Hand-over note after the visit to a contract manufacturer of bare circuit boards.

They stick numbered labels on by hand and mix them up. They want a floor-standing print-and-apply labelling cell: it takes boards from a stack, reads each board's code, prints and applies the matching label, checks it and stacks the boards again.

- Boards: flat, 120 mm long, 50 to 160 mm wide, 0.6 to 4 mm thick. The commonest is 160 wide and 1.6 thick, and weighs 57 g.
- The width changes about twice a month. Their own technician may take an hour over it.
- Labels: 90 x 30 mm, on rolls of 200 mm with a 76 mm core. The label's place on the board differs by product and must be held within 1 mm.
- Rate: six boards a minute. One loading must last for at least 1,300 boards of 1.6 mm, with no pause over 15 s.
- Two boards that stick together must not pass as one.
- Floor space: 2.4 m wide and 1.3 m deep in work, with a 0.6 m service aisle behind.
- It travels in a goods lift: 350 kg at most, without boards.
- Supply: 230 V single phase, 1 kW; compressed air at 5 bar.
- The emergency stop must cut motor power and air, and a raised stack must stay up.
- The room is dry, but board edges shed glass dust.

We expect to sell twelve a year. The cost to build should stay under €45,000. We are special-machine builders: two fitters assemble each cell, and there is about €3,000 for tooling in all, so nothing that needs moulds.

**Design reasoning**

Six boards a minute gives me 10 s for each. The harder number is 1,300 boards: at 1.6 mm they make a pile 2.08 m tall that weighs 74 kg. The pile decides the layout, so I start there.

**A pile too tall to stand in one piece**

I want the belts at a comfortable 1,010 mm above the floor. Two piles of 650 boards would each be 1,040 tall. With a floor and a lifting fork below them they would end some 225 above the belts, and the heads would have to clear that with every board. Three piles need only 694 each. Between the guides' feet at 195 and a light beam at 1,003 there is room for 808, which is 505 boards or 29 kg a pocket, 1,515 in all.

The three pockets stand one behind another, 165 apart, on a slide that runs front to rear. A carousel would need six walls where a row shares four, and each pocket would have to be set along its own line when the width changes. The slide is a bought unit with a 10 mm lead, driven by a size 23 stepper. At 0.6 N m it pushes with 0.9 x 2π x 0.6 / 0.010 = 339 N, enough to give the loaded magazine (about 102 kg) 3.3 m/s². It lies level, so it needs no brake.

The pocket walls are aluminium H sections, 137 x 50 outside and 814 tall. Their section is 1,172 mm² out of 6,850, so milling from solid would turn 83% into chips. At 96 a year this is where the tooling money goes: one extrusion die. The ends are milled square so that the guides stand plumb.

**Bringing 29 kg up, one board at a time**

A fork of two tines comes up between the guides. Parked, its top lies 4.5 below their feet, so the magazine can index over it. A trapezoidal screw would hold the stack by itself, but at the 30 mm/s I would allow a bronze nut, the 827.5 mm stroke takes 28 s, against an allowed pause of 15 s. A 16 x 5 ball screw at 1,800 rpm gives 150 mm/s. A pocket change then takes 5.5 s down, 1.7 s to index and 0.1 s up to the next pile, 7.3 s before ramps.

Stack and carriage weigh about 32 kg, which asks 314 x 0.005 / (2π x 0.9) = 0.28 N m. The 400 W servo gives 1.27 N m, more than this load needs, so its drive trips at 0.6 N m, or 680 N. A ball screw runs back under load, hence the motor's power-off brake.

The stack hangs 137 to one side of the guide shafts and 160 in front of their middle. On two 20 mm shafts, with ball cages 76 apart, that makes √(261² + 305²) = 400 N a cage, against 1,370 N static. At the trip force, with all of it at the tips, a 6 x 40 tine sees 340 x 102 / 1,600 = 22 MPa. Aluminium 6061-T6, which yields at 240 MPa or more, is ample.

The screw has wipers and the bushes have seals, against the glass dust.

**Two short arms and a track**

The piles are 1,630 apart. One gantry at 400 mm/s would spend 8.2 s on the trip there and back, and with four vertical strokes of 0.5 s the 10 s are gone before any label is applied. So each end gets its own arm with 350 of travel, and belts do the rest while the arms work.

The arms only ever need two places in each direction. Air cylinders do that without a motor, screw and driver for each axis, and this is my main saving toward €45,000. Four cups of 4 N hold a board that weighs 1.4 N at most. The looms to the heads hang in free loops, which 350 of travel allows, and pass the deck through grommets.

Two 6 mm flat belts carry each board by about 3 mm at its edges and leave the underside free. One stepper drives both through a hexagon shaft, on which the rear pulley slides as the rear rail is set. The front edge is the datum everywhere. Two screws 718 apart move the rear rail, so that it can't skew. A line shaft with bevel boxes links them; the boxes turn the screws in opposite senses, so one has a left-hand thread. The full change is 110 / 2 = 55 turns of a hand knob. Twice a month doesn't pay for a motor.

An ultrasonic pair looks through each board for a second one. One code reader stands before the label station and another after it, and a camera checks the label.

**Label on the right spot**

Moving the printer to suit each product would mean moving 17 kg. Instead the printer stands still, and a shuttle carries a vacuum pad 200 mm from its peel edge to the board. Nuts on a stop rod set the place across the board; the track's stepper sets it along the board, counted from a stop. The rails leave 1 mm of play, which could use up the whole tolerance, so a side pusher closes the board against the front rail. At 2 bar it pushes with 40 N. A 0.6 board 160 wide buckles near 17 N, so for thin work the air is turned down to 0.7 bar, 14 N.

The tamp cylinder always makes its full 60 stroke, and two springs take up the rest: 1.1 on the thinnest board, which bends onto the anvil, and 5.0 on the thickest, of 6 available. The force is then roughly 11 to 20 N whatever the air pressure. The anvil is a fixed acetal block 0.5 below the board.

For new labels and ribbon the printer draws back 270 on two rails, clear of the shuttle.

**Frame, plates and building it**

The frame is welded from 40 x 40 x 2 steel tube, cheaper than bolted profile. Welding pulls it out of true, so the eight pads on each side are faced in one plane afterwards, and each elevator hangs on them. Elevator and full magazine, about 139 kg some 190 out, pull the top row of three M8 screws with 1,364 x 0.19 / 0.76 = 341 N.

Deck and side plates are aluminium because of the goods lift. In steel the 12 mm deck would weigh 90 kg instead of 31, and the two side plates 38 kg more. Most other machined pieces come from the same aluminium, as laser-cut blanks or sawn blocks finished on the mill, and get the same nickel plating. Doors and outer panels are laser-cut steel sheet.

The fitters weld and coat the frame, bolt on the deck, then add track, printer, arms and console. Each elevator is built on the bench and hung on its pads before its magazine goes on. The control panel then goes in through the front, and doors and rear panel close the cabinet.

**What the brief gets**

Board sizes: the cell can be set to all of them, though at 50 wide the two tines just touch; pushing and labelling the thinnest boards is to be tested. Boards per loading: 1,515, met. Pause: 7.3 s before ramps, met. Labels: the pad is 90 x 30 and the printer takes a 200 roll on a 76 core, met. Floor space: 2,150 of 2,400 wide, and 1,176 of 1,300 deep with the magazines at the front end of their travel and the printer leads behind, met without the guard. The drawn-out printer takes 270 of the 600 aisle, met.

Mass: I budgeted 250 kg, and the pieces add up nearer 287. That is over my budget but within 350 as long as the guard is left out; to be weighed with it. Power: the two supplies at full output, printer and computer take 156 + 350 + 100 + 40 = 646 W before losses, which leaves less than 354 W for two elevators that lift at about 47 W each; to be measured. Air: every cylinder is sized for 5 bar or less, met.

Rate: placing 1.0 s, belts 2.6 and 1.8 s, tamping about 1.3 s and picking off 1.0 s make 7.7 s, with 2 s left for vacuum and checks; to be tested. So are the 1 mm label place, matching labels to boards, double-board detection and the one-hour width change, which also means resetting guides, rear tines and rear cups by hand.

Emergency stop: a safety relay cuts two contactors in series, the brake supply and the air. The two servo drives, the steppers' 48 V supply and the printer all hang behind the contactors, so no drive motor stays live: met for motor power and air. Fed ahead of them, the printer's own feed motor would stay live; the price is that the printer starts afresh after each stop and may spoil a label. To keep a full stack up, each brake must hold 314 x 0.005 / 2π = 0.25 N m; its holding torque isn't listed yet and must be confirmed with the maker. How far a stack sinks before the brake bites is to be tested. A board on the cups will drop, since the vacuum comes from the same air.

Cost and tooling: not costed. The cell with its guard must be priced against €45,000, and the die against €3,000, before release. Air axes, hand-set width, bought slides and a single die serve it.

Some weak spots stay open, and the first is the gravest. Nothing guards the magazines, elevators and heads, which can trap a hand; the cell may be loaded only while stopped, and guarding needs its own risk assessment. Before release a guard must enclose all that moves, with door switches that trip the safety relay, and with the emergency stop, its reset key and the other controls outside; the brief leaves it 125 at each side, 124 in depth and about 63 kg. Until then guarding is missed: the model has no guard or door switches yet, and how the doors open for boards, labels and the width change, and where the controls go, has still to be worked out. The label can't come closer than 12 mm to the front edge; the buyer has still to be asked whether any product needs that. The anvil doesn't follow a label set further back, so thin boards bend there and the label is pressed on less firmly; it has to be made adjustable across the track. The pusher has little margin on 0.6 boards; the least pressure that still moves its cylinder must be worked out. The magazine slides have no cover against glass dust yet; they must get one, and their wear is to be tested.

design.py (build123d, millimetres) builds the pieces and their assembly, and ends with product, the parts list, where each made piece names the folder of its shop programs. Its other words: bodies: what moves as one, the first standing still; joins: how the copies of a body hold; joints: a tree, each at 0 in the pose drawn; couples: gears, screws, belts and cables; springs: their two ends; cables: drawn only; order: each copy with the way it comes from, and how far; show: about six seconds of the product at work; carries: the load of its use; yearly: how many are made in a year; spec: the ratings, loads, sizes and flows of such a product; drives: what moves each axis; tools: tool points with their payload. Part 1 of 7:

FILE: design.py
"""Print-and-apply labelling cell: two indexing stack magazines with elevators, two transfer arms, a belt track and a tamp applicator."""
import math
from collections import defaultdict
from contextlib import contextmanager
from typing import NamedTuple

from build123d import *


X, Y, Z, ORIGIN = Vector(1, 0, 0), Vector(0, 1, 0), Vector(0, 0, 1), Vector(0, 0, 0)
AS_IS, FLIP_X, FLIP_Y, FLIP_Z = Location(), Rot(180, 0, 0), Rot(0, 180, 0), Rot(0, 0, 180)
Z_TO_REAR, Z_TO_FRONT = Rot(-90, 0, 0), Rot(90, 0, 0)
LEFT, RIGHT = -1, 1


def about(middle, width):
    return middle - width / 2, middle + width / 2


def span(start, length):
    return tuple(sorted((start, start + length)))


def grid(x, y, z):
    """Every point that the given coordinates, or rows of them, make."""
    xs, ys, zs = (v if isinstance(v, (tuple, list)) else (v,) for v in (x, y, z))
    return [Vector(a, b, c) for a in xs for b in ys for c in zs]


def row(middle, pitch, count):
    return [middle + pitch * (k - (count - 1) / 2) for k in range(count)]


def bolt_circle(d, angles, z):
    return [Vector(d / 2 * math.cos(math.radians(a)), d / 2 * math.sin(math.radians(a)), z) for a in angles]


def sided(side, v):
    return Vector(side * v.X, v.Y, v.Z)


class Room:
    """The box that a piece fills in its assembly (of a pair: the right-hand one). The piece's own origin is the middle of this box."""

    def __init__(self, xs, ys, zs):
        self.xs, self.ys, self.zs = xs, ys, zs
        (self.x0, self.x1), (self.y0, self.y1), (self.z0, self.z1) = xs, ys, zs
        self.x, self.y, self.z = (sum(s) / 2 for s in (xs, ys, zs))
        self.size = self.w, self.d, self.h = tuple(b - a for a, b in (xs, ys, zs))
        self.at = Pos(self.x, self.y, self.z)
        self.datum = self.at.inverse()  # the assembly's zero, seen from the piece

    def middle(self, plane):
        """The piece's middle plane, measured from the assembly's zero."""
        zero = self.datum.position
        return Plane(zero - plane.z_dir * zero.dot(plane.z_dir), plane.x_dir, plane.z_dir)

    def on(self, side, turn=AS_IS):
        return Pos(side * self.x, self.y, self.z) * (turn if side == LEFT else AS_IS)


class Screws(NamedTuple):
    """Like screws of one joint: they bear on their seats, their heads face out, and their thread starts after the grip.
    Those in moving links, idlers and motor flanges go in with medium thread locker."""
    d: int
    length: int
    grip: float
    out: Vector
    seats: list
    head: str = "Cap"

    def at(self, place):
        return self._replace(out=(place * Pos(self.out)).position - place.position, seats=[(place * Pos(p)).position for p in self.seats])

    def on(self, side):
        return self._replace(out=sided(side, self.out), seats=[sided(side, p) for p in self.seats])


# ---- Standard parts
PITCH = {3: 0.5, 4: 0.7, 5: 0.8, 6: 1, 8: 1.25, 10: 1.5, 12: 1.75}
CLEARANCE = {3: 3.4, 4: 4.5, 5: 5.5, 6: 6.6, 8: 9, 10: 11}  # ISO 273, medium
COUNTERBORE = {3: 6.5, 4: 8, 5: 9.5, 6: 11, 8: 15}
CAP_HEAD = {3: 5.5, 4: 7, 5: 8.5, 6: 10, 8: 13}  # ISO 4762
KEY = {3: 2.5, 4: 3, 5: 4, 6: 5, 8: 6}
BUTTON_HEAD, SUNK_HEAD = 1.9, 2.24  # ISO 7380 and ISO 10642 heads, in diameters
NUT = {3: (5.5, 2.4), 4: (7, 3.2), 5: (8, 4.7), 10: (16, 8.4)}  # ISO 4032: flats, height
BEARING = {"608": (8, 12, 22, 7), "6000": (10, 15, 26, 8), "6802": (15, 18, 24, 5), "7001 pair": (12, 17, 28, 16)}  # bore, inner ring, outside, width
LEAD_IN, CORNER_R, DRILL_POINT = 0.5, 5, 118
SEAT_PRESS, JOURNAL_PRESS = 0.02, 0.008  # bearing seats N7, journals k5
CIRCLIP_GROOVE, CIRCLIP_GROOVE_W = {10: 9.6, 15: 14.3}, 1.1  # DIN 471
DOWEL_D, DOWEL_L, DOWEL_OUT = 6, 20, 9  # ISO 2338
GRUB_D, GRUB_L = 4, 8  # ISO 4026
BUSH_BORE, BUSH_D, BUSH_L, BUSH_FLANGE_D, BUSH_FLANGE_T = 8, 10, 6.5, 15, 1  # ISO 3547 flanged bush
RIVET_HOLE, RIVET_HEAD_D, RIVET_HEAD_T, RIVET_L, RIVET_THREAD_L = 6, 9, 1, 10, 4.5  # M4 rivet nut with a flat head
CLINCH_HOLE = 5.4  # M4 clinch nut
STEPPER_W, STEPPER_L, STEPPER_PILOT, STEPPER_SHAFT_D, STEPPER_SHAFT_L = 56.4, 56, 38.1, 8, 21  # NEMA 23
STEPPER_SCREWS = Screws(4, 12, 5, -Z, grid(about(0, 47.14), about(0, 47.14), -5))
STEPPER_SOCKET = Vector(0, 36, -48)
SMALL_COUPLING_D, SMALL_COUPLING_L = 20, 25
SENSOR_L, SENSOR_T, SENSOR_H, SENSOR_EYE = 32, 16, 12, 12  # light sensors and proximity switches
SENSOR_SCREWS = Screws(3, 20, 13, Y, grid(about(0, 22), 13, 0))
PISTON_D, TWIN_PISTON_D, PISTON_L, GLAND_L, THROTTLE_L, FITTING_L = 16, 20, 8, 12, 14, 16  # air cylinders and their fittings
CORD_D, LOOM_D, HOSE_D = 6, 12, 15
CLIP, CLIP_LEG, CLIP_GAP, CLIP_BEND = {CORD_D: (10, 1.2, 4, 4.4), LOOM_D: (10, 1.2, 4, 4.4), HOSE_D: (12, 1.4, 5, 5.3)}, 8, 0.2, 1  # P-clips: width, band, screw, hole
CLIP_OFF = {d: d / 2 + t for d, (_, t, _, _) in CLIP.items()}  # at a clip's place the cable runs along z, and the legs lie toward x
CLIP_SCREW = {d: Screws(m, 10, 2 * t + CLIP_GAP, -Y, grid(d / 2 + CLIP_LEG, d / 2 - t - CLIP_GAP, 0), "Button") for d, (_, t, m, _) in CLIP.items()}
PANEL_HOLE = 22.3  # IEC 60947-5-1 control devices
RAIL_W, RAIL_H, RAIL_T = 35, 7.5, 1  # EN 60715 top-hat rail

# ---- The work
WORK_L, WORK_W, WORK_T, WORK_PLAY = 120, 160, 1.6, 1  # its front edge is the datum: rear rail, stack guides, rear tines and rear cups close up to a width of 50
STACK_COUNT, POCKET_KG = 10, 29  # a full pocket holds 505 boards

# ---- Cabinet
CABINET_W, FRAME_H, FRAME_Z0 = 1200, 800, 40
CABINET_D = 800
TUBE, TUBE_WALL, TUBE_R = 40, 2, 4
SHEET, BEND_R = 1.2, 1.2
OUTER_X, FRAME_Z1 = CABINET_W / 2, FRAME_Z0 + FRAME_H
INNER_X = OUTER_X - TUBE
POST = Room((INNER_X, OUTER_X), (0, TUBE), (FRAME_Z0, FRAME_Z1))
FRONT_SILL = Room((-INNER_X, INNER_X), POST.ys, span(FRAME_Z0, TUBE))
FRONT_HEADER = Room(FRONT_SILL.xs, POST.ys, span(FRAME_Z1, -TUBE))
REAR_SILL = Room(FRONT_SILL.xs, span(CABINET_D, -TUBE), FRONT_SILL.zs)
REAR_HEADER = Room(FRONT_SILL.xs, REAR_SILL.ys, FRONT_HEADER.zs)
CROSS_RAIL = Room(POST.xs, (POST.y1, REAR_SILL.y0), FRONT_HEADER.zs)
CROSS_XS, RAIL_ZS, PAD_YS = row(0, POST.x, 3), (FRONT_SILL.z, FRONT_HEADER.z), row(CROSS_RAIL.y, 330, 3)
DECK_PAD = Room(about(0, 28), about(0, 50), span(FRAME_Z1, 8))
SIDE_PAD = Room(span(OUTER_X, 15), about(0, 28), about(0, 28))
DECK = Room((-OUTER_X, OUTER_X), (0, CABINET_D), span(DECK_PAD.z1, 12))
DECK_Z = DECK.z1
DECK_SCREWS = Screws(8, 20, DECK.h, Z, grid(CROSS_XS, PAD_YS, DECK_Z), "Sunk")
DECK_PORTS = [Vector(x, y, DECK_Z) for x, y in ((-500, 640), (-250, 600), (290, 600), (500, 640), (528, 76))]  # cable ways
(LEFT_PORT, TRACK_PORT, PRINTER_PORT, RIGHT_PORT, FRONT_PORT), DECK_PORT_D = DECK_PORTS, 50
CORNER_PLATE = Room(span(INNER_X, -150), span(TUBE, 90), span(68, 10))
CASTOR_AT, FOOT_AT = Pos(505, 95, CORNER_PLATE.z0), Pos(430, 75, 0)
CASTOR_SCREWS = Screws(6, 12, 2.5, -Z, grid(about(0, 48), about(0, 48), -2.5))
FOOT_THREAD, FOOT_D, FOOT_HEX_Z, FOOT_TOP, FOOT_WAY_D = 10, 50, 24, 94, 30
DOOR_GAP = 3
DOOR = Room((DOOR_GAP / 2, INNER_X - DOOR_GAP), (0, 20), (FRONT_SILL.z1 + DOOR_GAP, FRONT_HEADER.z0 - DOOR_GAP))
PIVOT_X, PIVOT_Y, PIVOT_PIN_L, DOOR_SWING = DOOR.x1 - 20, 11, 32, 132
HINGE_BLOCK = Room((PIVOT_X - 32, PIVOT_X + 12), (3, 23), span(DOOR.z0 + SHEET, 15))
HINGE_SCREWS = Screws(4, 10, SHEET, -Z, grid(about(PIVOT_X - 20, 12), HINGE_BLOCK.y, DOOR.z0), "Button")
UPPER_HINGE_SCREWS = HINGE_SCREWS._replace(out=Z, seats=[p + Z * DOOR.h for p in HINGE_SCREWS.seats])
PULL_X, PULL_W, PULL_H, PULL_RIM = 47, 42, 100, 3
PULL_DEEP, PULL_LIP = 20, 10  # the fingers hook behind the lip
CATCH_AT, CATCH_T = Pos(60, 30, FRONT_HEADER.z0 - RIVET_HEAD_T), 3
CATCH_SCREWS = Screws(4, 16, CATCH_T + RIVET_HEAD_T, -Z, grid(about(0, 36), 0, -CATCH_T), "Button")
SIDE_PANEL = Room(span(INNER_X - RIVET_HEAD_T, -1), about(CROSS_RAIL.y, 752), (DOOR.z0, DOOR.z1))
SIDE_PANEL_SCREWS = Screws(4, 12, SIDE_PANEL.w + RIVET_HEAD_T, -X, grid(SIDE_PANEL.x0, about(CROSS_RAIL.y, 740), row(POST.z, 300, 3)), "Button")
SIDE_PORT, SIDE_PORT_D = Vector(SIDE_PANEL.x1, 680, 200), 30
FLOOR_PANEL = Room(about(0, 1112), (22, 778), span(FRONT_SILL.z1 + RIVET_HEAD_T, 1))
FLOOR_SCREWS = Screws(4, 12, FLOOR_PANEL.h + RIVET_HEAD_T, Z, grid(about(0, 900), about(FLOOR_PANEL.y, 740), FLOOR_PANEL.z1), "Button")
REAR_PANEL = Room(about(0, 1160), span(CABINET_D + RIVET_HEAD_T, 1), about(POST.z, 776))
REAR_PANEL_SCREWS = Screws(4, 12, REAR_PANEL.d + RIVET_HEAD_T, Y, grid(row(0, 350, 4), REAR_PANEL.y1, RAIL_ZS), "Button")

# ---- Track
TRACK_Y, TRACK_L, BELT_Z = 340, 1190, 1010
WORK_TOP = BELT_Z + WORK_T
CAP_WALL, CAP_H, PLATE_T = 4, 35.5, 12
CAP_LEAD_H, LEAD_ANGLE, CAP_MITRE = 10, 15, 45  # so steep a lead-in slides a board that the cups hold
BELT_GAP, ANVIL_GAP = 0.2, 0.5  # the thinnest work, 0.6, can't slip under the caps or the pusher
GUIDE_CAP = Room(about(0, TRACK_L - 50), span(TRACK_Y - (WORK_W + WORK_PLAY) / 2, -CAP_WALL - PLATE_T), (BELT_Z + BELT_GAP, BELT_Z + CAP_H))
FRONT_PLATE = Room(about(0, TRACK_L), span(GUIDE_CAP.y0, PLATE_T), (DECK_Z, GUIDE_CAP.z1 - CAP_WALL))
REAR_PLATE = Room(FRONT_PLATE.xs, span(2 * TRACK_Y - FRONT_PLATE.y1, PLATE_T), (DECK_Z + 20, FRONT_PLATE.z1))
OPPOSITE = Pos(0, 2 * TRACK_Y, 0) * FLIP_Z  # takes a piece of the front rail to the rear rail
DRIVE_X, DRIVE_Z, LEG_W = -17, 945, 60
WINDOW_L, WINDOW_ZS, WINDOW_R = 480, (882, 971), 12
TRACK_SCREWS = Screws(6, 25, DECK.h, -Z, grid((-545, -35, 545), FRONT_PLATE.y, DECK.z0))
TRACK_DOWELS = grid(about(0, 1050), FRONT_PLATE.y, DECK_Z)
CAP_SCREWS = Screws(4, 12, CAP_WALL, Z, grid(row(0, 265, 5), FRONT_PLATE.y, GUIDE_CAP.z1), "Sunk")
BELT_W, BELT_T, BELT_OFF = 6, 1.5, 1.5
IDLER_D, IDLER_L, IDLER_X, IDLER_SCREW, PULLEY_D, TENSION_SLOT = 22, 9.5, 572, 5, 30, 16
IDLER_Z = BELT_Z - BELT_T - IDLER_D / 2
SNUB_XS, SNUB_Z = about(DRIVE_X, PULLEY_D + 2 * BELT_T + IDLER_D), IDLER_Z - IDLER_D - BELT_T
IDLERS = [(-IDLER_X, IDLER_Z), (IDLER_X, IDLER_Z), (SNUB_XS[0], SNUB_Z), (SNUB_XS[1], SNUB_Z)]  # the first one tensions
BELT_BED = Room(about(0, 1100), span(FRONT_PLATE.y1, 8), span(BELT_Z - BELT_T - 0.1, -15))
BED_SCREWS = Screws(4, 16, BELT_BED.d, Y, grid(row(0, 212, 6), BELT_BED.y1, BELT_BED.z), "Sunk")
HEXAGON, HEXAGON_PLAY, HEXAGON_L, SHAFT_END_L = 10, 0.1, 200, 15  # cross shaft
PULLEY_FLANGE_D, PULLEY_GAP, PULLEY_W, PULLEY_HUB_D, PULLEY_L, PULLEY_SCREW_Z = 34, 0.3, 9, 22, 19, 14
SLEEVE_STEP_D, SLEEVE_END = 17, 3
BELT_SEAT = about(BELT_OFF + BELT_W / 2, BELT_W + 0.4)
MOTOR_BRACKET = Room((-58, 36), span(484, 10), (DECK_Z, DRIVE_Z + 32))
TRACK_MOTOR_AT = Pos(DRIVE_X, MOTOR_BRACKET.y1, DRIVE_Z) * Z_TO_FRONT * FLIP_Z
MOTOR_BRACKET_SCREWS = Screws(5, 20, DECK.h, -Z, grid(about(MOTOR_BRACKET.x, 78), MOTOR_BRACKET.y, DECK.z0))

# ---- Width setting; x counts from each of the two screws
WIDTH_XS, WIDTH_Z, LINE_Y, LINE_D = (-428, 290), 905, 283, 12
BEVEL_BOX, MITRE_D, SLEEVE_D, SLEEVE_ENDS, SOCKET_DEEP, FLAT_DEEP = 48, 25, 16, (8, 26), 15, 1
LINE_FLAT_L = SOCKET_DEEP + 3
LINE_SHAFT_L = WIDTH_XS[1] - WIDTH_XS[0] - 2 * (SLEEVE_ENDS[1] - SOCKET_DEEP)
BOX_RISER = Room(about(0, BEVEL_BOX), about(LINE_Y, BEVEL_BOX), (DECK_Z, WIDTH_Z - BEVEL_BOX / 2))
BOX_SCREWS = Screws(5, 80, BEVEL_BOX + BOX_RISER.h, Z, grid(about(0, 32), LINE_Y - 16, WIDTH_Z + BEVEL_BOX / 2))
STEADY = Room(about(185, 28), about(LINE_Y, 24), (DECK_Z, 928))
STEADY_SCREWS = Screws(5, 25, DECK.h, -Z, grid(about(STEADY.x, 14), LINE_Y, DECK.z0))
WIDTH_RAIL = Room(about(0, 15), (312, 482), span(DECK_Z, 10))  # miniature profile rail 15
WIDTH_RAIL_SCREWS = Screws(3, 12, 5.5, Z, grid(0, row(WIDTH_RAIL.y, 40, 4), DECK_Z + 5.5))
RAIL_FOOT = Room(about(0, LEG_W), span(REAR_PLATE.y1, 40), span(DECK_Z + 16, 48))
WIDTH_CARRIAGE_AT = Pos(0, RAIL_FOOT.y, DECK_Z)
FOOT_TO_CARRIAGE = Screws(3, 25, 22, Z, grid(about(0, 25), about(RAIL_FOOT.y, 20), RAIL_FOOT.z0 + 22))
FOOT_TO_PLATE = Screws(5, 16, 6, -Y, grid(about(0, 45), REAR_PLATE.y, WIDTH_Z))
WIDTH_SCREW_D, WIDTH_LEAD, WIDTH_NUT_D, WIDTH_NUT_FLANGE = 10, 2, 14, 5  # Tr10 x 2
WIDTH_NUT_SCREWS = Screws(3, 12, WIDTH_NUT_FLANGE, Y, grid(0, RAIL_FOOT.y1 + WIDTH_NUT_FLANGE, about(WIDTH_Z, 22)))
SCREW_SUPPORT = Room(about(0, 40), span(485, 20), (DECK_Z, WIDTH_Z + 15))
SUPPORT_SCREWS = Screws(5, 20, DECK.h, -Z, grid(about(0, 24), SCREW_SUPPORT.y, DECK.z0))
WIDTH_CLAMP_Y, HANDWHEEL_Y = SCREW_SUPPORT.y1 - 7, SCREW_SUPPORT.y1 + 8
HANDWHEEL_GRUB = Vector(0, 5, BUSH_BORE / 2 - FLAT_DEEP + GRUB_L)
WIDTH_THREAD_YS = (LINE_Y + SLEEVE_ENDS[1], SCREW_SUPPORT.y0 - BUSH_FLANGE_T)
WIDTH_RANGE = [WIDTH_THREAD_YS[0] - REAR_PLATE.y0, SCREW_SUPPORT.y0 - RAIL_FOOT.y1 - WIDTH_NUT_FLANGE - WIDTH_NUT_SCREWS.d]
THUMB_D, THUMB_L = 5, 30

# ---- Label station
STATION_X, STOP_Y = 80, 282
COMPACT_W, COMPACT_L, COMPACT_ROD_D, COMPACT_ROD_OUT, COMPACT_STROKE = 29, 30, 8, 3.5, 5
COMPACT_HOLES = [Vector(-10, -10, 0), Vector(10, 10, 0)]
COMPACT_PORTS = grid(COMPACT_W / 2 + THROTTLE_L, 0, (-9, -22))
FINGER = Room(about(0, 14), about(0, 12), span(COMPACT_ROD_OUT, 10.5))  # from the cylinder's face
FINGER_SCREW = Screws(4, 10, 4, Z, grid(0, 0, FINGER.z0 + 4))
STOP_AT = Pos(STATION_X + WORK_L / 2 + FINGER.x1, STOP_Y, BELT_Z - 1 - FINGER.z1)
PUSHER_AT = Pos(STATION_X, REAR_PLATE.y1, GUIDE_CAP.z0 + FINGER.y1) * Z_TO_FRONT
PUSH = REAR_PLATE.y1 - FINGER.z1 - TRACK_Y - WORK_W / 2  # the pusher meets the work here, and holds it against the front cap with 2 of its stroke to spare
STOP_SCREWS = Screws(3, 35, COMPACT_L, Z, COMPACT_HOLES).at(STOP_AT)
PUSHER_SCREWS = Screws(3, 35, COMPACT_L, -Z, [p - Z * COMPACT_L for p in COMPACT_HOLES]).at(PUSHER_AT)
STATION_BLOCK = Room((66, 166), (FRONT_PLATE.y1, 298), (958, 983))
STATION_STEP_X, PUSHER_WAY_R = STOP_AT.position.X - COMPACT_W / 2 - 2, 3.5
PUSHER_NOTCH = Room(about(-STATION_X, FINGER.w + 4), GUIDE_CAP.ys, about(GUIDE_CAP.z0, 2 * FINGER.d + 4))  # on the rear rail the side pusher passes here
STATION_SCREWS = Screws(5, 40, 31, Y, grid((88, 118), FRONT_PLATE.y1 + 31, 976.5))
ANVIL = Room(about(STATION_X, 60), (271, STATION_BLOCK.y1), (STATION_BLOCK.z1, BELT_Z - ANVIL_GAP))
ANVIL_SCREWS = Screws(4, 25, 17, Z, grid(about(88, 28), ANVIL.y, ANVIL.z0 + 17))
TRACK_SENSORS = [Pos(x, FRONT_PLATE.y1, 977) for x in (-465, 44, 500)]

# ---- Double-sheet bridge
BRIDGE_POST = Room(about(-306, 20), span(FRONT_PLATE.y0, -10), (962, 1080))
BRIDGE_PLATE = Room((-326, -250), (230, 300), span(BRIDGE_POST.z1, 6))
AMPLIFIER = Room(about(BRIDGE_POST.x, 24), span(BRIDGE_POST.y0, -16), about(996, 44))
BRIDGE_SCREWS = Screws(4, 35, AMPLIFIER.d + BRIDGE_POST.d, -Y, grid(BRIDGE_POST.x, AMPLIFIER.y0, about(AMPLIFIER.z, 32)))
BRIDGE_TOP_SCREWS = Screws(4, 16, BRIDGE_PLATE.h, Z, grid(about(BRIDGE_POST.x, 11), BRIDGE_POST.y, BRIDGE_PLATE.z1), "Button")
BRIDGE_H = BRIDGE_POST.h + 2 * BRIDGE_PLATE.h  # a second plate reaches under the belts, through the track plate's window
BRIDGE_FOOT_SCREWS = BRIDGE_TOP_SCREWS._replace(out=-Z).at(Pos(0, 0, -BRIDGE_H))
SHEET_SENSOR_AT, SHEET_SENSOR_D, SHEET_SENSOR_L = Vector(-275, 280, BRIDGE_PLATE.z1), 12, 45
SHEET_SENDER_AT = SHEET_SENSOR_AT - Z * BRIDGE_H  # the two heads face each other through the work, 40 apart

# ---- Elevator and magazine
STACK_X, POCKETS = 815, 3
SIDE_PLATE = Room(span(SIDE_PAD.x1, 15), (0, CABINET_D), (45, 1112))
SIDE_PLATE_TOP, COLUMN_YS = 845, (430, 590)
SIDE_WINDOWS = [((38, 392), (130, 798)), ((425, 550), (130, 790)), ((590, 762), (130, 798))]
SIDE_SCREWS = Screws(8, 25, SIDE_PLATE.w, X, grid(SIDE_PLATE.x1, PAD_YS, RAIL_ZS) + grid(SIDE_PLATE.x1, (POST.y, REAR_SILL.y), POST.z))
SHELF_BRACKET = Room((SIDE_PLATE.x1, 1075), (0, 15), (55, 340))
BRACKET_UPRIGHT, BRACKET_FOOT_Z = 54, 118
BRACKET_WINDOWS = [((638, 673), (94, 302)), ((865, 1045), (68, 98))]
SHELF = Room(SHELF_BRACKET.xs, (SHELF_BRACKET.y1, CABINET_D - SHELF_BRACKET.d), (105, 115))
BRACKET_SCREWS = Screws(6, 30, SIDE_PLATE.w, -X, grid(SIDE_PLATE.x0, about(SHELF.y, SHELF.d + SHELF_BRACKET.d), (74, 321)))
SHELF_SCREWS = Screws(5, 25, SIDE_PLATE.w, -X, grid(SIDE_PLATE.x0, row(SHELF.y, 140, 4), SHELF.z))
SHELF_END_XS = (720, 880, 1040)
SHELF_WINDOWS = [((705, 825), (400, 755)), ((980, 1055), (45, 490))]
SHELF_DOWELS = grid(SIDE_PLATE.x1, (540, 260), SHELF.z)
SHELF_END_SCREWS = [Screws(5, 25, SHELF_BRACKET.d, out, grid(SHELF_END_XS, y, SHELF.z), "Button") for out, y in ((-Y, 0), (Y, CABINET_D))]
LIFT_X, LIFT_Y, LIFT_LEAD, LIFT_SCREW_D = 678, 500, 5, 16
LIFT_AXIS = Pos(LIFT_X, LIFT_Y, 0)
SHAFT_D, SHAFT_YS, SHAFT_SEAT, SHAFT_FOOT_SEAT = 20, about(LIFT_Y, 100), 4, 2
MOTOR_PLATE = Room((SIDE_PLATE.x0, 715), about(LIFT_Y, 170), span(SIDE_PLATE.z1, 20))
MOTOR_PLATE_SCREWS = Screws(6, 25, 13, Z, grid(SIDE_PLATE.x, row(LIFT_Y, 60, 3), MOTOR_PLATE.z0 + 13))
MOTOR_PLATE_DOWELS = grid(SIDE_PLATE.x, about(LIFT_Y, 90), SIDE_PLATE.z1)
SHAFT_Z = SHELF.z1 - SHAFT_FOOT_SEAT
SHAFT_L = MOTOR_PLATE.z0 + SHAFT_SEAT - SHAFT_Z
SHAFT_FOOT_SCREWS = Screws(8, 20, SHELF.h - 2 * SHAFT_FOOT_SEAT, -Z, grid(LIFT_X, SHAFT_YS, SHELF.z0 + SHAFT_FOOT_SEAT))
SHAFT_TOP_SCREWS = Screws(8, 20, 7, Z, grid(LIFT_X, SHAFT_YS, MOTOR_PLATE.z0 + SHAFT_SEAT + 7))
SERVO_W, SERVO_L, SERVO_PILOT, SERVO_SHAFT_D, SERVO_SHAFT_L = 60, 183, 50, 14, 30  # 60 mm servo flange
SERVO_SCREWS = Screws(5, 16, 7, Z, bolt_circle(70, (45, 135, 225, 315), 7))
SERVO_SOCKETS = grid(-38, 12, (132, 166))  # power with brake, encoder
BEARING_BLOCK = Room((SIDE_PLATE.x1, 704), about(LIFT_Y, 48), (1020, 1050))
BLOCK_SCREWS = Screws(6, 30, SIDE_PLATE.w, -X, grid(SIDE_PLATE.x0, about(LIFT_Y, 18), about(BEARING_BLOCK.z, 17)))
BLOCK_DOWELS = grid(SIDE_PLATE.x1, about(LIFT_Y, 36), BEARING_BLOCK.z)
RETAINER = Room(about(LIFT_X, 46), about(LIFT_Y, 46), span(BEARING_BLOCK.z1, 5))
RETAINER_SCREWS, RETAINER_BORE = Screws(4, 12, RETAINER.h, Z, grid(about(LIFT_X, 32), about(LIFT_Y, 32), RETAINER.z1)), 23
SCREW_SHOULDER_Z = BEARING_BLOCK.z1 - BEARING["7001 pair"][3]
JOURNAL_L, JOURNAL_THREAD_L, LOCK_NUT_H, DRIVE_END_D, DRIVE_END_L = 36, 18, 14, 10, 20
COUPLING_D, COUPLING_L, COUPLING_Z = 32, 44, 1070
CARRIAGE, CARRIAGE_TIP_W, CARRIAGE_KNEE_Y = Room((648, 722), (230, 580), (143, 168)), 28, 420
BALL_BUSH_D, BALL_BUSH_L, BALL_BUSH_FLANGE, BALL_BUSH_FLANGE_W = 40, 118, 8, 50  # a ball cage in each end, 76 apart: a full pocket of 29 kg puts 400 N on each
BALL_NUT_D, BALL_NUT_L, BALL_NUT_FLANGE = 28, 42, 10
BALL_BUSH_SCREWS = Screws(5, 20, BALL_BUSH_FLANGE, -Z, bolt_circle(51, (45, 135, 225, 315), -BALL_BUSH_FLANGE))
BALL_NUT_SCREWS = Screws(5, 20, BALL_NUT_FLANGE, -Z, bolt_circle(38, (0, 45, 135, 180, 225, 315), -BALL_NUT_FLANGE))  # DIN 69051 flange
GUIDE_WEB, GUIDE_FLANGE_T, GUIDE_FLANGE_W, GUIDE_TOP = 4, 8, 36, 1009
GUIDE_OUTER_W = 50  # the outer flanges leave 115, so a stack that is turned sideways won't go in
GUIDE_LEAD_H, GUIDE_LEAD_ANGLE = 2.5, 30  # each pocket opens like a funnel
BEAM_Z = GUIDE_TOP - 6  # the stack's top stops at this light beam: the top board lies between the straight walls
# The platform is a fork of two tines; the rear one is the front one turned over, and is set along a row of threads in the carriage
TINE_T, TINE_HEEL_T, TINE_HEEL_L, TINE_R, TINE_PITCH, PLATFORM_GAP = 6, 12, 66, 5.5, 20, 3.5
TINE_Y = GUIDE_CAP.y1 + (GUIDE_FLANGE_W - GUIDE_WEB) / 2 + PLATFORM_GAP + TINE_T / 2
PLATFORM = Room((CARRIAGE.x1, 836), span(TINE_Y + TINE_T / 2, -TINE_HEEL_L), about(CARRIAGE.z, 40))
TINE_SLOT_Y, REAR_TINE = PLATFORM.y0 + 9 + TINE_PITCH, Pos(0, 2 * TRACK_Y, 2 * PLATFORM.z) * FLIP_X
TINE_THREADS = Screws(6, 25, TINE_HEEL_T, X, grid(PLATFORM.x0 + TINE_HEEL_T, row(TRACK_Y, TINE_PITCH, 11), PLATFORM.z))
PLATFORM_SCREWS = TINE_THREADS._replace(seats=TINE_THREADS.seats[:2] + TINE_THREADS.seats[-2:])
LIFT_WORK = BEAM_Z - PLATFORM.z1  # the bare fork is at the beam; the limit switch trips 7 further, the buffers touch at 11.5, and the ball nut has room to 17.5
LIFT_RANGE, BUFFER_D = [-5, 839], 40
SENSOR_ARM = Room(span(SIDE_PLATE.x1, 15), (262, 478), span(BEAM_Z - SENSOR_EYE, -10))
STACK_SENSOR_AT = Vector(SENSOR_ARM.x, TINE_Y, SENSOR_ARM.z1)  # the guides cut its beam too, which proves the magazine's place before the fork may rise
SENSOR_ARM_SCREWS = Screws(4, 25, SIDE_PLATE.w, -X, grid(SIDE_PLATE.x0, (438, 470), SENSOR_ARM.z))
LIMIT_Y, LIMIT_ZS = 570, (CARRIAGE.z, CARRIAGE.z1 + LIFT_WORK + SENSOR_H / 2 + 1)  # home and upper limit
POCKET_PITCH = WORK_W + WORK_PLAY + GUIDE_WEB
MAGAZINE_Y = TRACK_Y + POCKET_PITCH
GUIDE_YS = row(MAGAZINE_Y, POCKET_PITCH, POCKETS + 1)
# Each guide stands on a foot of its own, whose edges carry the stacks; its step keeps it square, and its slots set it along rows of threads in the floor
GUIDE_FOOT_W, GUIDE_FOOT_T, GUIDE_FOOT_STEP, GUIDE_PITCH = 54, 12, 3, 15
MAGAZINE_FLOOR = Room((843, 924), about(MAGAZINE_Y, POCKETS * POCKET_PITCH + GUIDE_FOOT_W), (163, 183))
STACK_GUIDE = Room(about(STACK_X, WORK_L + WORK_PLAY + 2 * GUIDE_FLANGE_T), about(0, GUIDE_OUTER_W), (MAGAZINE_FLOOR.z1 + GUIDE_FOOT_T, GUIDE_TOP))
GUIDE_FOOT = Room((STACK_GUIDE.x0 - 3, MAGAZINE_FLOOR.x1), about(0, GUIDE_FOOT_W), (MAGAZINE_FLOOR.z1 - GUIDE_FOOT_STEP, STACK_GUIDE.z0))
GUIDE_FOOT_KNEE_X, GUIDE_FOOT_R = MAGAZINE_FLOOR.x0 + 15, 8
GUIDE_FOOT_SCREWS = Screws(6, 25, GUIDE_FOOT_T, Z, grid((898, 914), 0, GUIDE_FOOT.z1))
GUIDE_THREAD_YS = row(MAGAZINE_Y, GUIDE_PITCH, POCKETS * POCKET_PITCH // GUIDE_PITCH + 1)
STACK_TOP = GUIDE_FOOT.z1 + STACK_COUNT * WORK_T
UNDER_STACK, STACK_RISE, STACK_AT_BEAM = GUIDE_FOOT.z1 - PLATFORM.z1, BELT_Z - STACK_TOP, BEAM_Z - WORK_T - STACK_TOP
GUIDE_FLANGES = list(zip(about(STACK_X, STACK_GUIDE.w - GUIDE_FLANGE_T), (GUIDE_FLANGE_W, GUIDE_OUTER_W)))  # place, width
GUIDE_SCREWS = [Screws(4, 25, GUIDE_FOOT.z1 - z, -Z, grid(x, about(0, w - 14), z), "Sunk") for (x, w), z in zip(GUIDE_FLANGES, (GUIDE_FOOT.z0, MAGAZINE_FLOOR.z1))]
SLIDE = Room(about(872, 60), (30, 670), span(SHELF.z1, 33))
SLIDE_WAY_YS, SLIDE_AXIS_Z, SADDLE_YS = (45, 605), SHELF.z1 + 18, about(MAGAZINE_Y, 100)
SLIDE_SCREW_D, SLIDE_LEAD = 12, 10
SLIDE_SCREWS = Screws(5, 12, 4, Z, grid(about(SLIDE.x, 30), (70, 330, 594), SHELF.z1 + 4))
SLIDE_MOTOR_AT = Pos(SLIDE.x, SLIDE.y1, SLIDE_AXIS_Z) * Z_TO_FRONT
SADDLE = Room(about(SLIDE.x, 50), about(0, 54), (SLIDE.z1, MAGAZINE_FLOOR.z0))
SADDLE_SCREWS = Screws(5, 35, SADDLE.h + 14, Z, grid(about(SLIDE.x, 30), about(0, 20), MAGAZINE_FLOOR.z0 + 14))
MAGAZINE_RANGE = [SLIDE_WAY_YS[0] - SADDLE_YS[0] - SADDLE.y0, SLIDE_WAY_YS[1] - SADDLE_YS[1] - SADDLE.y1]
SWITCH_RAIL = Room(about(960, 15), about(380, 560), span(SHELF.z1, 28))
SWITCH_RAIL_SCREWS = Screws(5, 20, SHELF.h, -Z, grid(SWITCH_RAIL.x, about(SWITCH_RAIL.y, 480), SHELF.z0))
SWITCH_YS = about(TRACK_Y, 2 * POCKET_PITCH)
FLAG = ((MAGAZINE_FLOOR.x1, SWITCH_RAIL.x1), about(MAGAZINE_Y, 26))  # an ear of the floor, which the switches feel

# ---- Transfer arms
TRAVERSE, LIFT_STROKE, ARM_Y, ARM_Z = 350, 100, 423, 1203
DROP_X = STACK_X - TRAVERSE
SLIDER_L, ARM_END_T, ARM_H, ARM_T, ARM_ROD_D, ARM_ROD_PITCH, ARM_TUBE_D = 70, 18, 88, 46, 16, 58, 23
ARM_SPAN = TRAVERSE + SLIDER_L
SLIDER_PROUD = 2  # the slider's face stands before the end blocks, which the head plate passes
FEED_ARM_AT, STACK_ARM_AT = Pos(-663, ARM_Y, ARM_Z), Pos(722, ARM_Y, ARM_Z)
SLIDER_AT, ARM_PORTS = Pos(-TRAVERSE / 2, 0, 0), grid(ARM_SPAN / 2 + ARM_END_T + THROTTLE_L, -4, about(0, 56))
ARM_PLUG = Vector(ARM_SPAN / 2 + ARM_END_T, 10, 0)
STAND_YS = span(ARM_Y + ARM_T / 2, 15)
FEED_STAND = Room((-891, -365), STAND_YS, (DECK_Z, 1244))
DISCHARGE_STAND = Room((365, 1010), STAND_YS, FEED_STAND.zs)
STAND_XS, STAND_BEAM_Z, STAND_WINDOW = (392, 612), 1140, ((426, 523), (985, 1100))
STAND_TOE_Z, STAND_NOTCH = 965, (about(-WIDTH_XS[0], LEG_W + 10), (DECK_Z - 20, RAIL_FOOT.z1 + 8))
STAND_SCREWS = Screws(6, 25, DECK.h, -Z, grid((379, 480, 545), FEED_STAND.y, DECK.z0))
STAND_DOWELS = {side: grid((side * 500, side * 585), FEED_STAND.y, DECK_Z) for side in (LEFT, RIGHT)}
ARM_SCREWS = Screws(6, 25, FEED_STAND.d, Y, grid(about(0, ARM_SPAN + ARM_END_T), ARM_T / 2 + FEED_STAND.d, about(0, 36)))
HEAD_YS = span(ARM_Y - ARM_T / 2, -10)  # from here on, x counts from the middle of a head
FEED_HEAD_PLATE = Room((-53, 72), HEAD_YS, (1168, 1349))
DISCHARGE_HEAD_PLATE = Room((-42, 119), HEAD_YS, FEED_HEAD_PLATE.zs)
HEAD_MAST_XS, HEAD_SHOULDER_Z, HEAD_FLAG_X, HEAD_FLAG_Z = (-26, 61), 1234, FEED_HEAD_PLATE.x1, 1310
SLIDER_SCREWS = Screws(5, 12, 4, -Y, grid(about(0, 40), -ARM_T / 2 - 4, about(0, 40))).at(SLIDER_AT)
LIFT_BODY = Room(about(0, 84), span(HEAD_YS[0], -36), (1180, 1268))
LIFT_BODY_SCREWS = Screws(5, 40, 31, -Y, grid(about(0, 28), HEAD_YS[0] - 31, about(LIFT_BODY.z, 60)))
LIFT_YOKE = Room(about(0, 82), about(LIFT_BODY.y, 30), (1164, 1174))
LIFT_ROD_D, LIFT_ROD_PITCH, LIFT_ROD_L, LIFT_PISTON_ROD, LIFT_BARREL_H = 10, 56, 170, 6, 38  # the guide rods stay in both bushes, which lie in the lower 64 of the body
LIFT_PORTS = [Vector(0, LIFT_BODY.y - PISTON_D / 2 - 2 - THROTTLE_L, 1296), Vector(LIFT_BODY.x0 - THROTTLE_L, LIFT_BODY.y, 1215)]
CUP_SPACER = Room(about(0, 44), about(LIFT_BODY.y - 3, 18), span(LIFT_YOKE.z0, -10))
CUP_PLATE = Room(about(0, 104), (266, 399), span(CUP_SPACER.z0, -6))  # at full stroke it stays 2.5 above the guide caps
CUP_PLATE_SCREWS = Screws(5, 25, CUP_PLATE.h + CUP_SPACER.h, -Z, grid(about(0, 26), CUP_SPACER.y, CUP_PLATE.z0), "Sunk")
CUP_XS, CUP_YS, CUP_WAIST = about(0, 66), (276, 390), (88, 85)  # the cups stand at the ends of two slots across the track
CUP_D, CUP_H, CUP_THREAD, CUP_THREAD_L, CUP_PORT_L = 12, 7, 5, 11, 7
STACK_PICK = LIFT_STROKE - 2  # the cups meet the stack here, and the work on the belts at PICK; their sprung stems take the rest of the stroke
PICK = STACK_PICK + BEAM_Z - WORK_TOP
CUP_STEM_L, CUP_BARB = CUP_PLATE.z0 - STACK_PICK - BEAM_Z - CUP_H, Vector(0, 11, 4)
EJECTOR = Room((43, 59), span(HEAD_YS[0], -22), (1235, 1345))
EJECTOR_PORTS, EJECTOR_PLUG = grid(EJECTOR.x, EJECTOR.y0 - THROTTLE_L, (1262, 1284)), Vector(EJECTOR.x, EJECTOR.y1 - 26, 1321)
EJECTOR_SCREWS = Screws(3, 30, EJECTOR.d, -Y, grid(EJECTOR.x, EJECTOR.y0, (1245, 1300)))
BRANCH = Room(about(0, 16), about(CUP_PLATE.y, 34), span(CUP_PLATE.z1, 10))
BRANCH_SCREWS = Screws(3, 16, BRANCH.h, Z, grid(0, about(BRANCH.y, 26), BRANCH.z1))
FEED_HEAD_CLIP_AT = Pos(61, HEAD_YS[0] - CLIP_OFF[LOOM_D], 1190) * Rot(0, 120, 0)
LOOM_WAY, LOOM_WAY_D = Vector(-574, STAND_YS[0], 1148), 18  # the feed loom leaves its stand at mid stroke
# An elbow turns it along the stand, so that it rolls in a loop ahead of the head and behind the work
ELBOW_AT, ELBOW_D, ELBOW_OUT, ELBOW_L, ELBOW_R, ELBOW_BORE, ELBOW_SOCKET = Pos(LOOM_WAY) * Z_TO_FRONT, 18, 20, 28, 15, 10, 12
ELBOW_THREAD, ELBOW_THREAD_L, ELBOW_FLATS, ELBOW_NUT_H = 16, 22, 22, 4
FEED_STAND_CLIP_AT = Pos(-425, STAND_YS[1] + CLIP_OFF[LOOM_D], LOOM_WAY.Z) * FLIP_Z * Rot(0, 90, 0)
DISCHARGE_STAND_CLIP_AT = Pos(535, STAND_YS[1] + CLIP_OFF[LOOM_D], 1135) * FLIP_Z  # the discharge loom's loop hangs from here
MAST_CLIP_AT = Pos(25, HEAD_YS[1] + CLIP_OFF[LOOM_D], 1322) * FLIP_Z * Rot(0, 90, 0)

# ---- Printer and applicator
PRINTER_D = 460
PRINTER = Room((-70, 170), span(530, PRINTER_D), (990, 1258))
CORD_CLIPS_AT = [Pos(x, 770, DECK_Z + CLIP_OFF[CORD_D]) * Z_TO_REAR for x in (-170, -130, -210)]
PRINTER_R, PRINTER_WALL_X, PRINTER_TRAY_Z, PANEL_X, LAMP_Z = 16, 22, 1060, -24, 1219
PRINTER_FLOOR_Z, PRINTER_APRON_T = PRINTER.z0 + 12, 8  # the cover comes down to the floor, and bares all spindles when it is off
PRINTER_GROOVE_ZS, BEZEL_Y, SEAM_W = (1067, 1087), PRINTER.y0 + 40, 1.5
AERIAL_AT, AERIAL_D, AERIAL_H = Vector(0, PRINTER.y1 - 25, PRINTER.z1), 6, 30
DISPLAY = Room(about(PANEL_X, 55), span(PRINTER.y0, 3), (1169, 1201))
KEYPAD = Room(about(PANEL_X, 68), DISPLAY.ys, (1103, 1160))
PRINTER_WINDOW = Room((PRINTER_WALL_X, 146), span(PRINTER.y0, 2), (1095, PRINTER.z1 - PRINTER_R))
RISER = Room((-98, 184), (PRINTER.y0 - 5, PRINTER.y1 - 10), span(PRINTER.z0, -10))
RISER_WINDOW, RISER_EAR_Y = (170, 380), 710
PRINTER_SCREWS = Screws(5, 16, RISER.h, -Z, grid(about(PRINTER.x, 200), about(PRINTER.y, 360), RISER.z0))
CHEEK, CHEEK_XS, CHEEK_FOOT_YS = Room(WIDTH_RAIL.xs, (528, 968), (DECK_Z, RISER.z0 - 16)), about(PRINTER.x, 232), (570, 790)
CHEEK_RIM = 25
CHEEK_FOOT_SCREWS = Screws(5, 25, DECK.h, -Z, grid(0, (590, 665, 740), DECK.z0))
# The riser is a drawer on two profile rails: it takes the printer back, clear of the shuttle, for a change of labels, ribbon and liner
DRAWER_STROKE, DRAWER_CARRIAGE_YS = 270, (551, 675)
DRAWER_RAIL_SCREWS = Screws(3, 12, 5.5, Z, grid(0, row(CHEEK.y, 80, 6), CHEEK.z1 + 5.5))
DRAWER_CARRIAGES_AT = [Pos(p) for p in grid(CHEEK_XS, DRAWER_CARRIAGE_YS, CHEEK.z1)]
DRAWER_SCREWS = Screws(3, 8, 5, Z, grid(about(0, 25), about(0, 20), RISER.z0 - CHEEK.z1 + 5))
DRAWER_FACE_X = CHEEK_XS[0] + CHEEK.x0
DRAWER_LUG = Room((RISER.x0, DRAWER_FACE_X - 2.5), (605, 635), span(RISER.z0, -40))
DRAWER_LUG_SCREWS = Screws(5, 20, RISER.h, Z, grid(DRAWER_LUG.x, about(DRAWER_LUG.y, 16), RISER.z1))
DRAWER_CLAMP = Vector(DRAWER_FACE_X, DRAWER_LUG.y, DRAWER_LUG.z0 + 10)  # the thumb screw's tip
DRAWER_STOP, DRAWER_TRIM = Room(span(DRAWER_FACE_X, -20), about(0, 24), span(CHEEK.z1, -24)), 10
DRAWER_STOPS_AT = [Pos(0, y, 0) for y in (DRAWER_LUG.y0 - DRAWER_TRIM + DRAWER_STOP.y0, DRAWER_LUG.y1 + DRAWER_STROKE + DRAWER_STOP.y1)]
DRAWER_STOP_SCREWS = Screws(4, 30, DRAWER_STOP.w, -X, grid(DRAWER_STOP.x0, about(0, 12), DRAWER_STOP.z0 + 6))
DRAWER_TRIM_SCREW = Screws(5, 45, 11, -Y, grid(DRAWER_LUG.x, DRAWER_LUG.y0 - 45, DRAWER_STOP.z1 - 7), "Hexagon")  # sets the peel edge's gap to the pad
SHUTTLE_STROKE, TAMP_STROKE, PAD_GIVE = 200, 60, 6
TWIN_W, TWIN_T, TWIN_ROD_D, TWIN_ROD_PITCH = 62, 25, 10, 28
SHUTTLE = Room(span(PRINTER.x1 + 2, 36), span(525, 237), span(1049, 83))
SHUTTLE_YOKE = Room(about(SHUTTLE.x, 30), span(SHUTTLE.y0 - 6, -10), about(SHUTTLE.z, 81))
SHUTTLE_PISTON_D, SHUTTLE_PISTON_ROD = 20, 10
SHUTTLE_ROD_D, SHUTTLE_ROD_PITCH, SHUTTLE_ROD_L = 12, 54, 268  # the guide rods carry the moment of the overhung tamp
SHUTTLE_STAND = Room(span(SHUTTLE.x1, 10), (560, 770), (DECK_Z, SHUTTLE.z1 + 16))
SHUTTLE_STAND_WINDOW, SHUTTLE_EAR_L, SHUTTLE_EAR_Z, SHUTTLE_TRIM = ((595, 735), (890, 1050)), 20, 1127, 4  # its slots level the pad with the peel edge
SHUTTLE_SCREWS = Screws(5, 20, SHUTTLE_STAND.w, X, grid(SHUTTLE_STAND.x1, about(SHUTTLE_STAND.y, 170), about(SHUTTLE.z, 28)))
SHUTTLE_STAND_SCREWS = Screws(5, 25, DECK.h, -Z, grid(SHUTTLE_STAND.x, (575, 660, 745), DECK.z0))
# Two nuts on a rod end the shuttle's stroke, and so place the label across the board; the track's stepper places it along the board, counting from the stop
STOP_ROD_D, STOP_ROD_L, STOP_ROD_WAY_D, STOP_ROD_Z = 5, 300, 7, SHUTTLE.z1 + 8
STOP_BUFFER_BORE, STOP_BUFFER_D, STOP_BUFFER_T = 4.8, 12, 4  # it grips the rod before the nuts, and meets the stand's ear
APPLICATOR_ARM = Room((39, SHUTTLE_STAND.x1 + 3), span(SHUTTLE_YOKE.y0, -10), (SHUTTLE.z0, 1218))
APPLICATOR_BEAM_ZS = (1093, 1127)
APPLICATOR_SCREWS = Screws(4, 12, 5, -Y, grid(about(SHUTTLE.x, 18), APPLICATOR_ARM.y, about(SHUTTLE.z, 70)))
TAMP = Room(about(STATION_X, TWIN_W), span(APPLICATOR_ARM.y0, -TWIN_T), span(APPLICATOR_ARM.z1, -100))
TAMP_YOKE = Room(TAMP.xs, about(TAMP.y, 23), span(TAMP.z0 - 2, -10))
TAMP_SCREWS = Screws(5, 30, 21, -Y, grid(STATION_X, TAMP.y1 - 21, about(TAMP.z, 64)))
SHUTTLE_RODS, SHUTTLE_PORTS = grid(SHUTTLE.x, SHUTTLE.y0, about(SHUTTLE.z, SHUTTLE_ROD_PITCH)), grid(SHUTTLE.x, (720, 750), SHUTTLE.z1 + THROTTLE_L)
SHUTTLE_GLAND = grid(SHUTTLE.x, SHUTTLE.y0, SHUTTLE.z)
TAMP_RODS, TAMP_PORTS = grid(about(TAMP.x, TWIN_ROD_PITCH), TAMP.y, TAMP.z0), grid(TAMP.x0 - THROTTLE_L, TAMP.y - 7.5, (1134, 1166))
PAD_HOLDER = Room(about(STATION_X, 94), TAMP_YOKE.ys, span(TAMP_YOKE.z0, -8))
HOLDER_SCREWS = Screws(6, 16, PAD_HOLDER.h, -Z, grid(about(STATION_X, 48), TAMP.y, PAD_HOLDER.z0))  # their heads stop the pad
PAD_PIN_D, PAD_PIN_L, PAD_PIN_THREAD, PAD_PIN_THREAD_L, PAD_PIN_PLAY = 6, 20, 5, 9.5, 0.2  # ISO 7379
LABEL_PAD = Room(about(STATION_X, 90), about(TAMP.y, 30), span(PAD_HOLDER.z1 - PAD_PIN_L, -14))  # its springs give 2.6 on the work, and press with 16 N
PAD_FACE = Room(LABEL_PAD.xs, LABEL_PAD.ys, span(LABEL_PAD.z0, -3))  # a change part, drilled to the label's size
PAD_FACE_SCREWS = Screws(3, 8, PAD_FACE.h, -Z, grid(about(STATION_X, 60), TAMP.y, PAD_FACE.z0), "Sunk")
PAD_HOLE_ROWS = [grid(row(STATION_X, 8, count), y, LABEL_PAD.z0) for count, y in zip((11, 6, 11), row(TAMP.y, 10.5, 3))]
PAD_GROOVES = [(holes[0], holes[-1]) for holes in PAD_HOLE_ROWS] + [(PAD_HOLE_ROWS[0][5], PAD_HOLE_ROWS[-1][5])]  # the vacuum chamber
PAD_GROOVE_W, PAD_GROOVE_DEEP, PAD_DROP_D, PAD_GALLERY_L = 4, 2, 2.5, 15
PAD_PINS = grid(about(STATION_X, 76), TAMP.y, LABEL_PAD.z1)
PAD_PORT, AIR_PORT, GALLERY_L, JET_D = Vector(LABEL_PAD.x0, PAD_HOLE_ROWS[0][0].Y, LABEL_PAD.z + 1), 5, 48, 1  # M5 air port
JET_XS = row(STATION_X, 8, 5)
SPRING_D, SPRING_WIRE, SPRING_COILS, SPRING_FREE, SPRING_FITTED = 8.5, 0.7, 4, 16, PAD_HOLDER.z0 - LABEL_PAD.z1
JET_BAR = Room((50, 160), span(PRINTER.y0, -16), (1042, 1058))
JET_RISE = math.radians(30)  # the jets lift the label to the middle of the pad
JET_WAY, JET_L = Vector(0, -math.cos(JET_RISE), math.sin(JET_RISE)), JET_BAR.d / 2 / math.cos(JET_RISE)
JETS = grid(JET_XS, JET_BAR.y, JET_BAR.z)
JET_BAR_SCREWS = Screws(4, 16, 11, -Y, grid((130, 150), PRINTER.y0 - 11, JET_BAR.z))
PLATEN_D, WEB_XS = 20, about(STATION_X, 104)
PLATEN_AT = Vector(PRINTER_WALL_X, PRINTER.y0 + 20, PAD_FACE.z0 - 0.5 - PLATEN_D / 2)
ROLL_AT, REWIND_AT, RIBBONS_AT = Vector(PRINTER_WALL_X, 884, 1152), Vector(PRINTER_WALL_X, 680, 1050), grid(PRINTER_WALL_X, (590, 680), 1200)
ROLL_D, ROLL_CORE, RIBBON_D, RIBBON_CORE = 200, 76, 60, 25

# ---- Reader stands, from the foot of each post; camera stand
READER_STANDS = [Pos(-207, 222, 0), Pos(345, 478, 0) * FLIP_Z]
READER_REACHES, READER_RISES = (0, 95), (0, 10)  # the second reader reaches across the track to the labels' line
READER_POST_D, READER_POST_L, READER_ROD_D, READER_ROD_L, READER_ROD_X, READER_Z = 16, 397, 12, 105, 36, 1137
READER_POST_SCREW = Screws(8, 25, DECK.h, -Z, grid(0, 0, DECK.z0))
READER_CLAMP, SLIT = Room((-20, 50), about(0, 25), (1126, 1151)), 2
READER_CLAMP_SCREW = Screws(4, 25, (READER_CLAMP.d + SLIT) / 2, -Y, grid(-14, READER_CLAMP.y0, READER_CLAMP.z))
READER_PLATE = Room((26, 118), span(80, 5), about(READER_Z, 40))

READER_PLATE_SCREW = Screws(5, 16, READER_PLATE.d, Y, grid(READER_ROD_X, READER_PLATE.y1, READER_Z))
READER = Room(span(READER_PLATE.x1, -45), span(READER_PLATE.y0, -22), about(READER_Z, 38))
READER_SCREWS = Screws(3, 25, 20, -Y, grid(about(READER.x, 36), READER_PLATE.y0 - 20, READER_Z + 14))
CAMERA_POST = Room((205, 221), (205, 235), (DECK_Z, 1130))
CAMERA_POST_SCREWS = Screws(6, 25, DECK.h, -Z, grid(CAMERA_POST.x, about(CAMERA_POST.y, 16), DECK.z0))
HOSE_CLIP_AT = Pos(CAMERA_POST.x1 + CLIP_OFF[HOSE_D], 232, 1050) * Rot(0, 0, 90) * FLIP_Y
CAMERA_RISER = Room(span(CAMERA_POST.x0, 30), span(CAMERA_POST.y0, -8), (1095, 1217))
CAMERA_RISER_SCREWS = Screws(5, 16, CAMERA_RISER.d, -Y, grid(CAMERA_POST.x, CAMERA_RISER.y0, (1104, 1120)))
CAMERA_ARM = Room(span(CAMERA_POST.x0, 12), span(CAMERA_POST.y0, 110), (1165, 1210))
CAMERA_ARM_SCREWS = Screws(4, 16, CAMERA_RISER.d, -Y, grid(CAMERA_ARM.x, CAMERA_RISER.y0, about(CAMERA_ARM.z, 28)))
CAMERA = Room(span(CAMERA_ARM.x0, -54), about(285, 54), about(1185, 54))
CAMERA_SOCKET = Vector(CAMERA.x + 14, CAMERA.y0 - 10, CAMERA.z)
CAMERA_SCREWS = Screws(4, 20, CAMERA_ARM.w, X, grid(CAMERA_ARM.x1, about(CAMERA.y, 34), CAMERA.z))

# ---- Console, tower and what lies on the deck
CONSOLE, CONSOLE_T = Room((-780, -405), (680, 760), (1176, 1566)), 2
SCREEN_W, SCREEN_H, SCREEN_Z = 285, 214, 1406
SCREEN = Room(about(CONSOLE.x, 330), span(CONSOLE.y0 + CONSOLE_T, 20), about(SCREEN_Z, 256))
BARREL_D, BARREL_L, CONTACTS_L = 22, 14, 45
SCREEN_SCREWS = Screws(4, 8, CONSOLE_T, -Y, grid(about(CONSOLE.x, 317), CONSOLE.y0, about(SCREEN_Z, 244)), "Button")
SELECTOR_AT, KEY_SWITCH_AT, EMERGENCY_AT = (Pos(x, CONSOLE.y0, 1242) * Z_TO_FRONT for x in (CONSOLE.x, -514, -477))
COVER_GAP = 0.5  # all round, for the coats and the bends' scatter
CONSOLE_COVER = Room(about(CONSOLE.x, CONSOLE.w - 2 * (CONSOLE_T + COVER_GAP)), span(CONSOLE.y1, -20), about(CONSOLE.z, CONSOLE.h - 2 * (CONSOLE_T + COVER_GAP)))
COVER_SCREWS = [Screws(4, 8, CONSOLE_T + COVER_GAP, out, grid(about(CONSOLE.x, 280), CONSOLE.y1 - 13, z), "Button") for out, z in zip((-Z, Z), CONSOLE.zs)]
POLE_X, POLE_Y, POLE_D, POLE_WALL = -372, 712, 38, 2
POLE_KNEE_Z, POLE_LEAN, POLE_SLANT, POLE_R = 1436, 5, 160, 110
POLE_END_Z = CONSOLE.z1 - 10  # the bow above the console
POLE_END_X = POLE_X - 2 * POLE_R - POLE_SLANT * math.sin(math.radians(POLE_LEAN))
POLE_CLAMP, POLE_CLAMP_ZS = Room((CONSOLE.x1, POLE_X + 35), about(POLE_Y, 50), about(0, 20)), (1225, 1419)
POLE_CLAMP_SCREW = Screws(5, 40, (POLE_CLAMP.d + SLIT) / 2, Y, grid(POLE_X + 27, POLE_CLAMP.y1, 0))
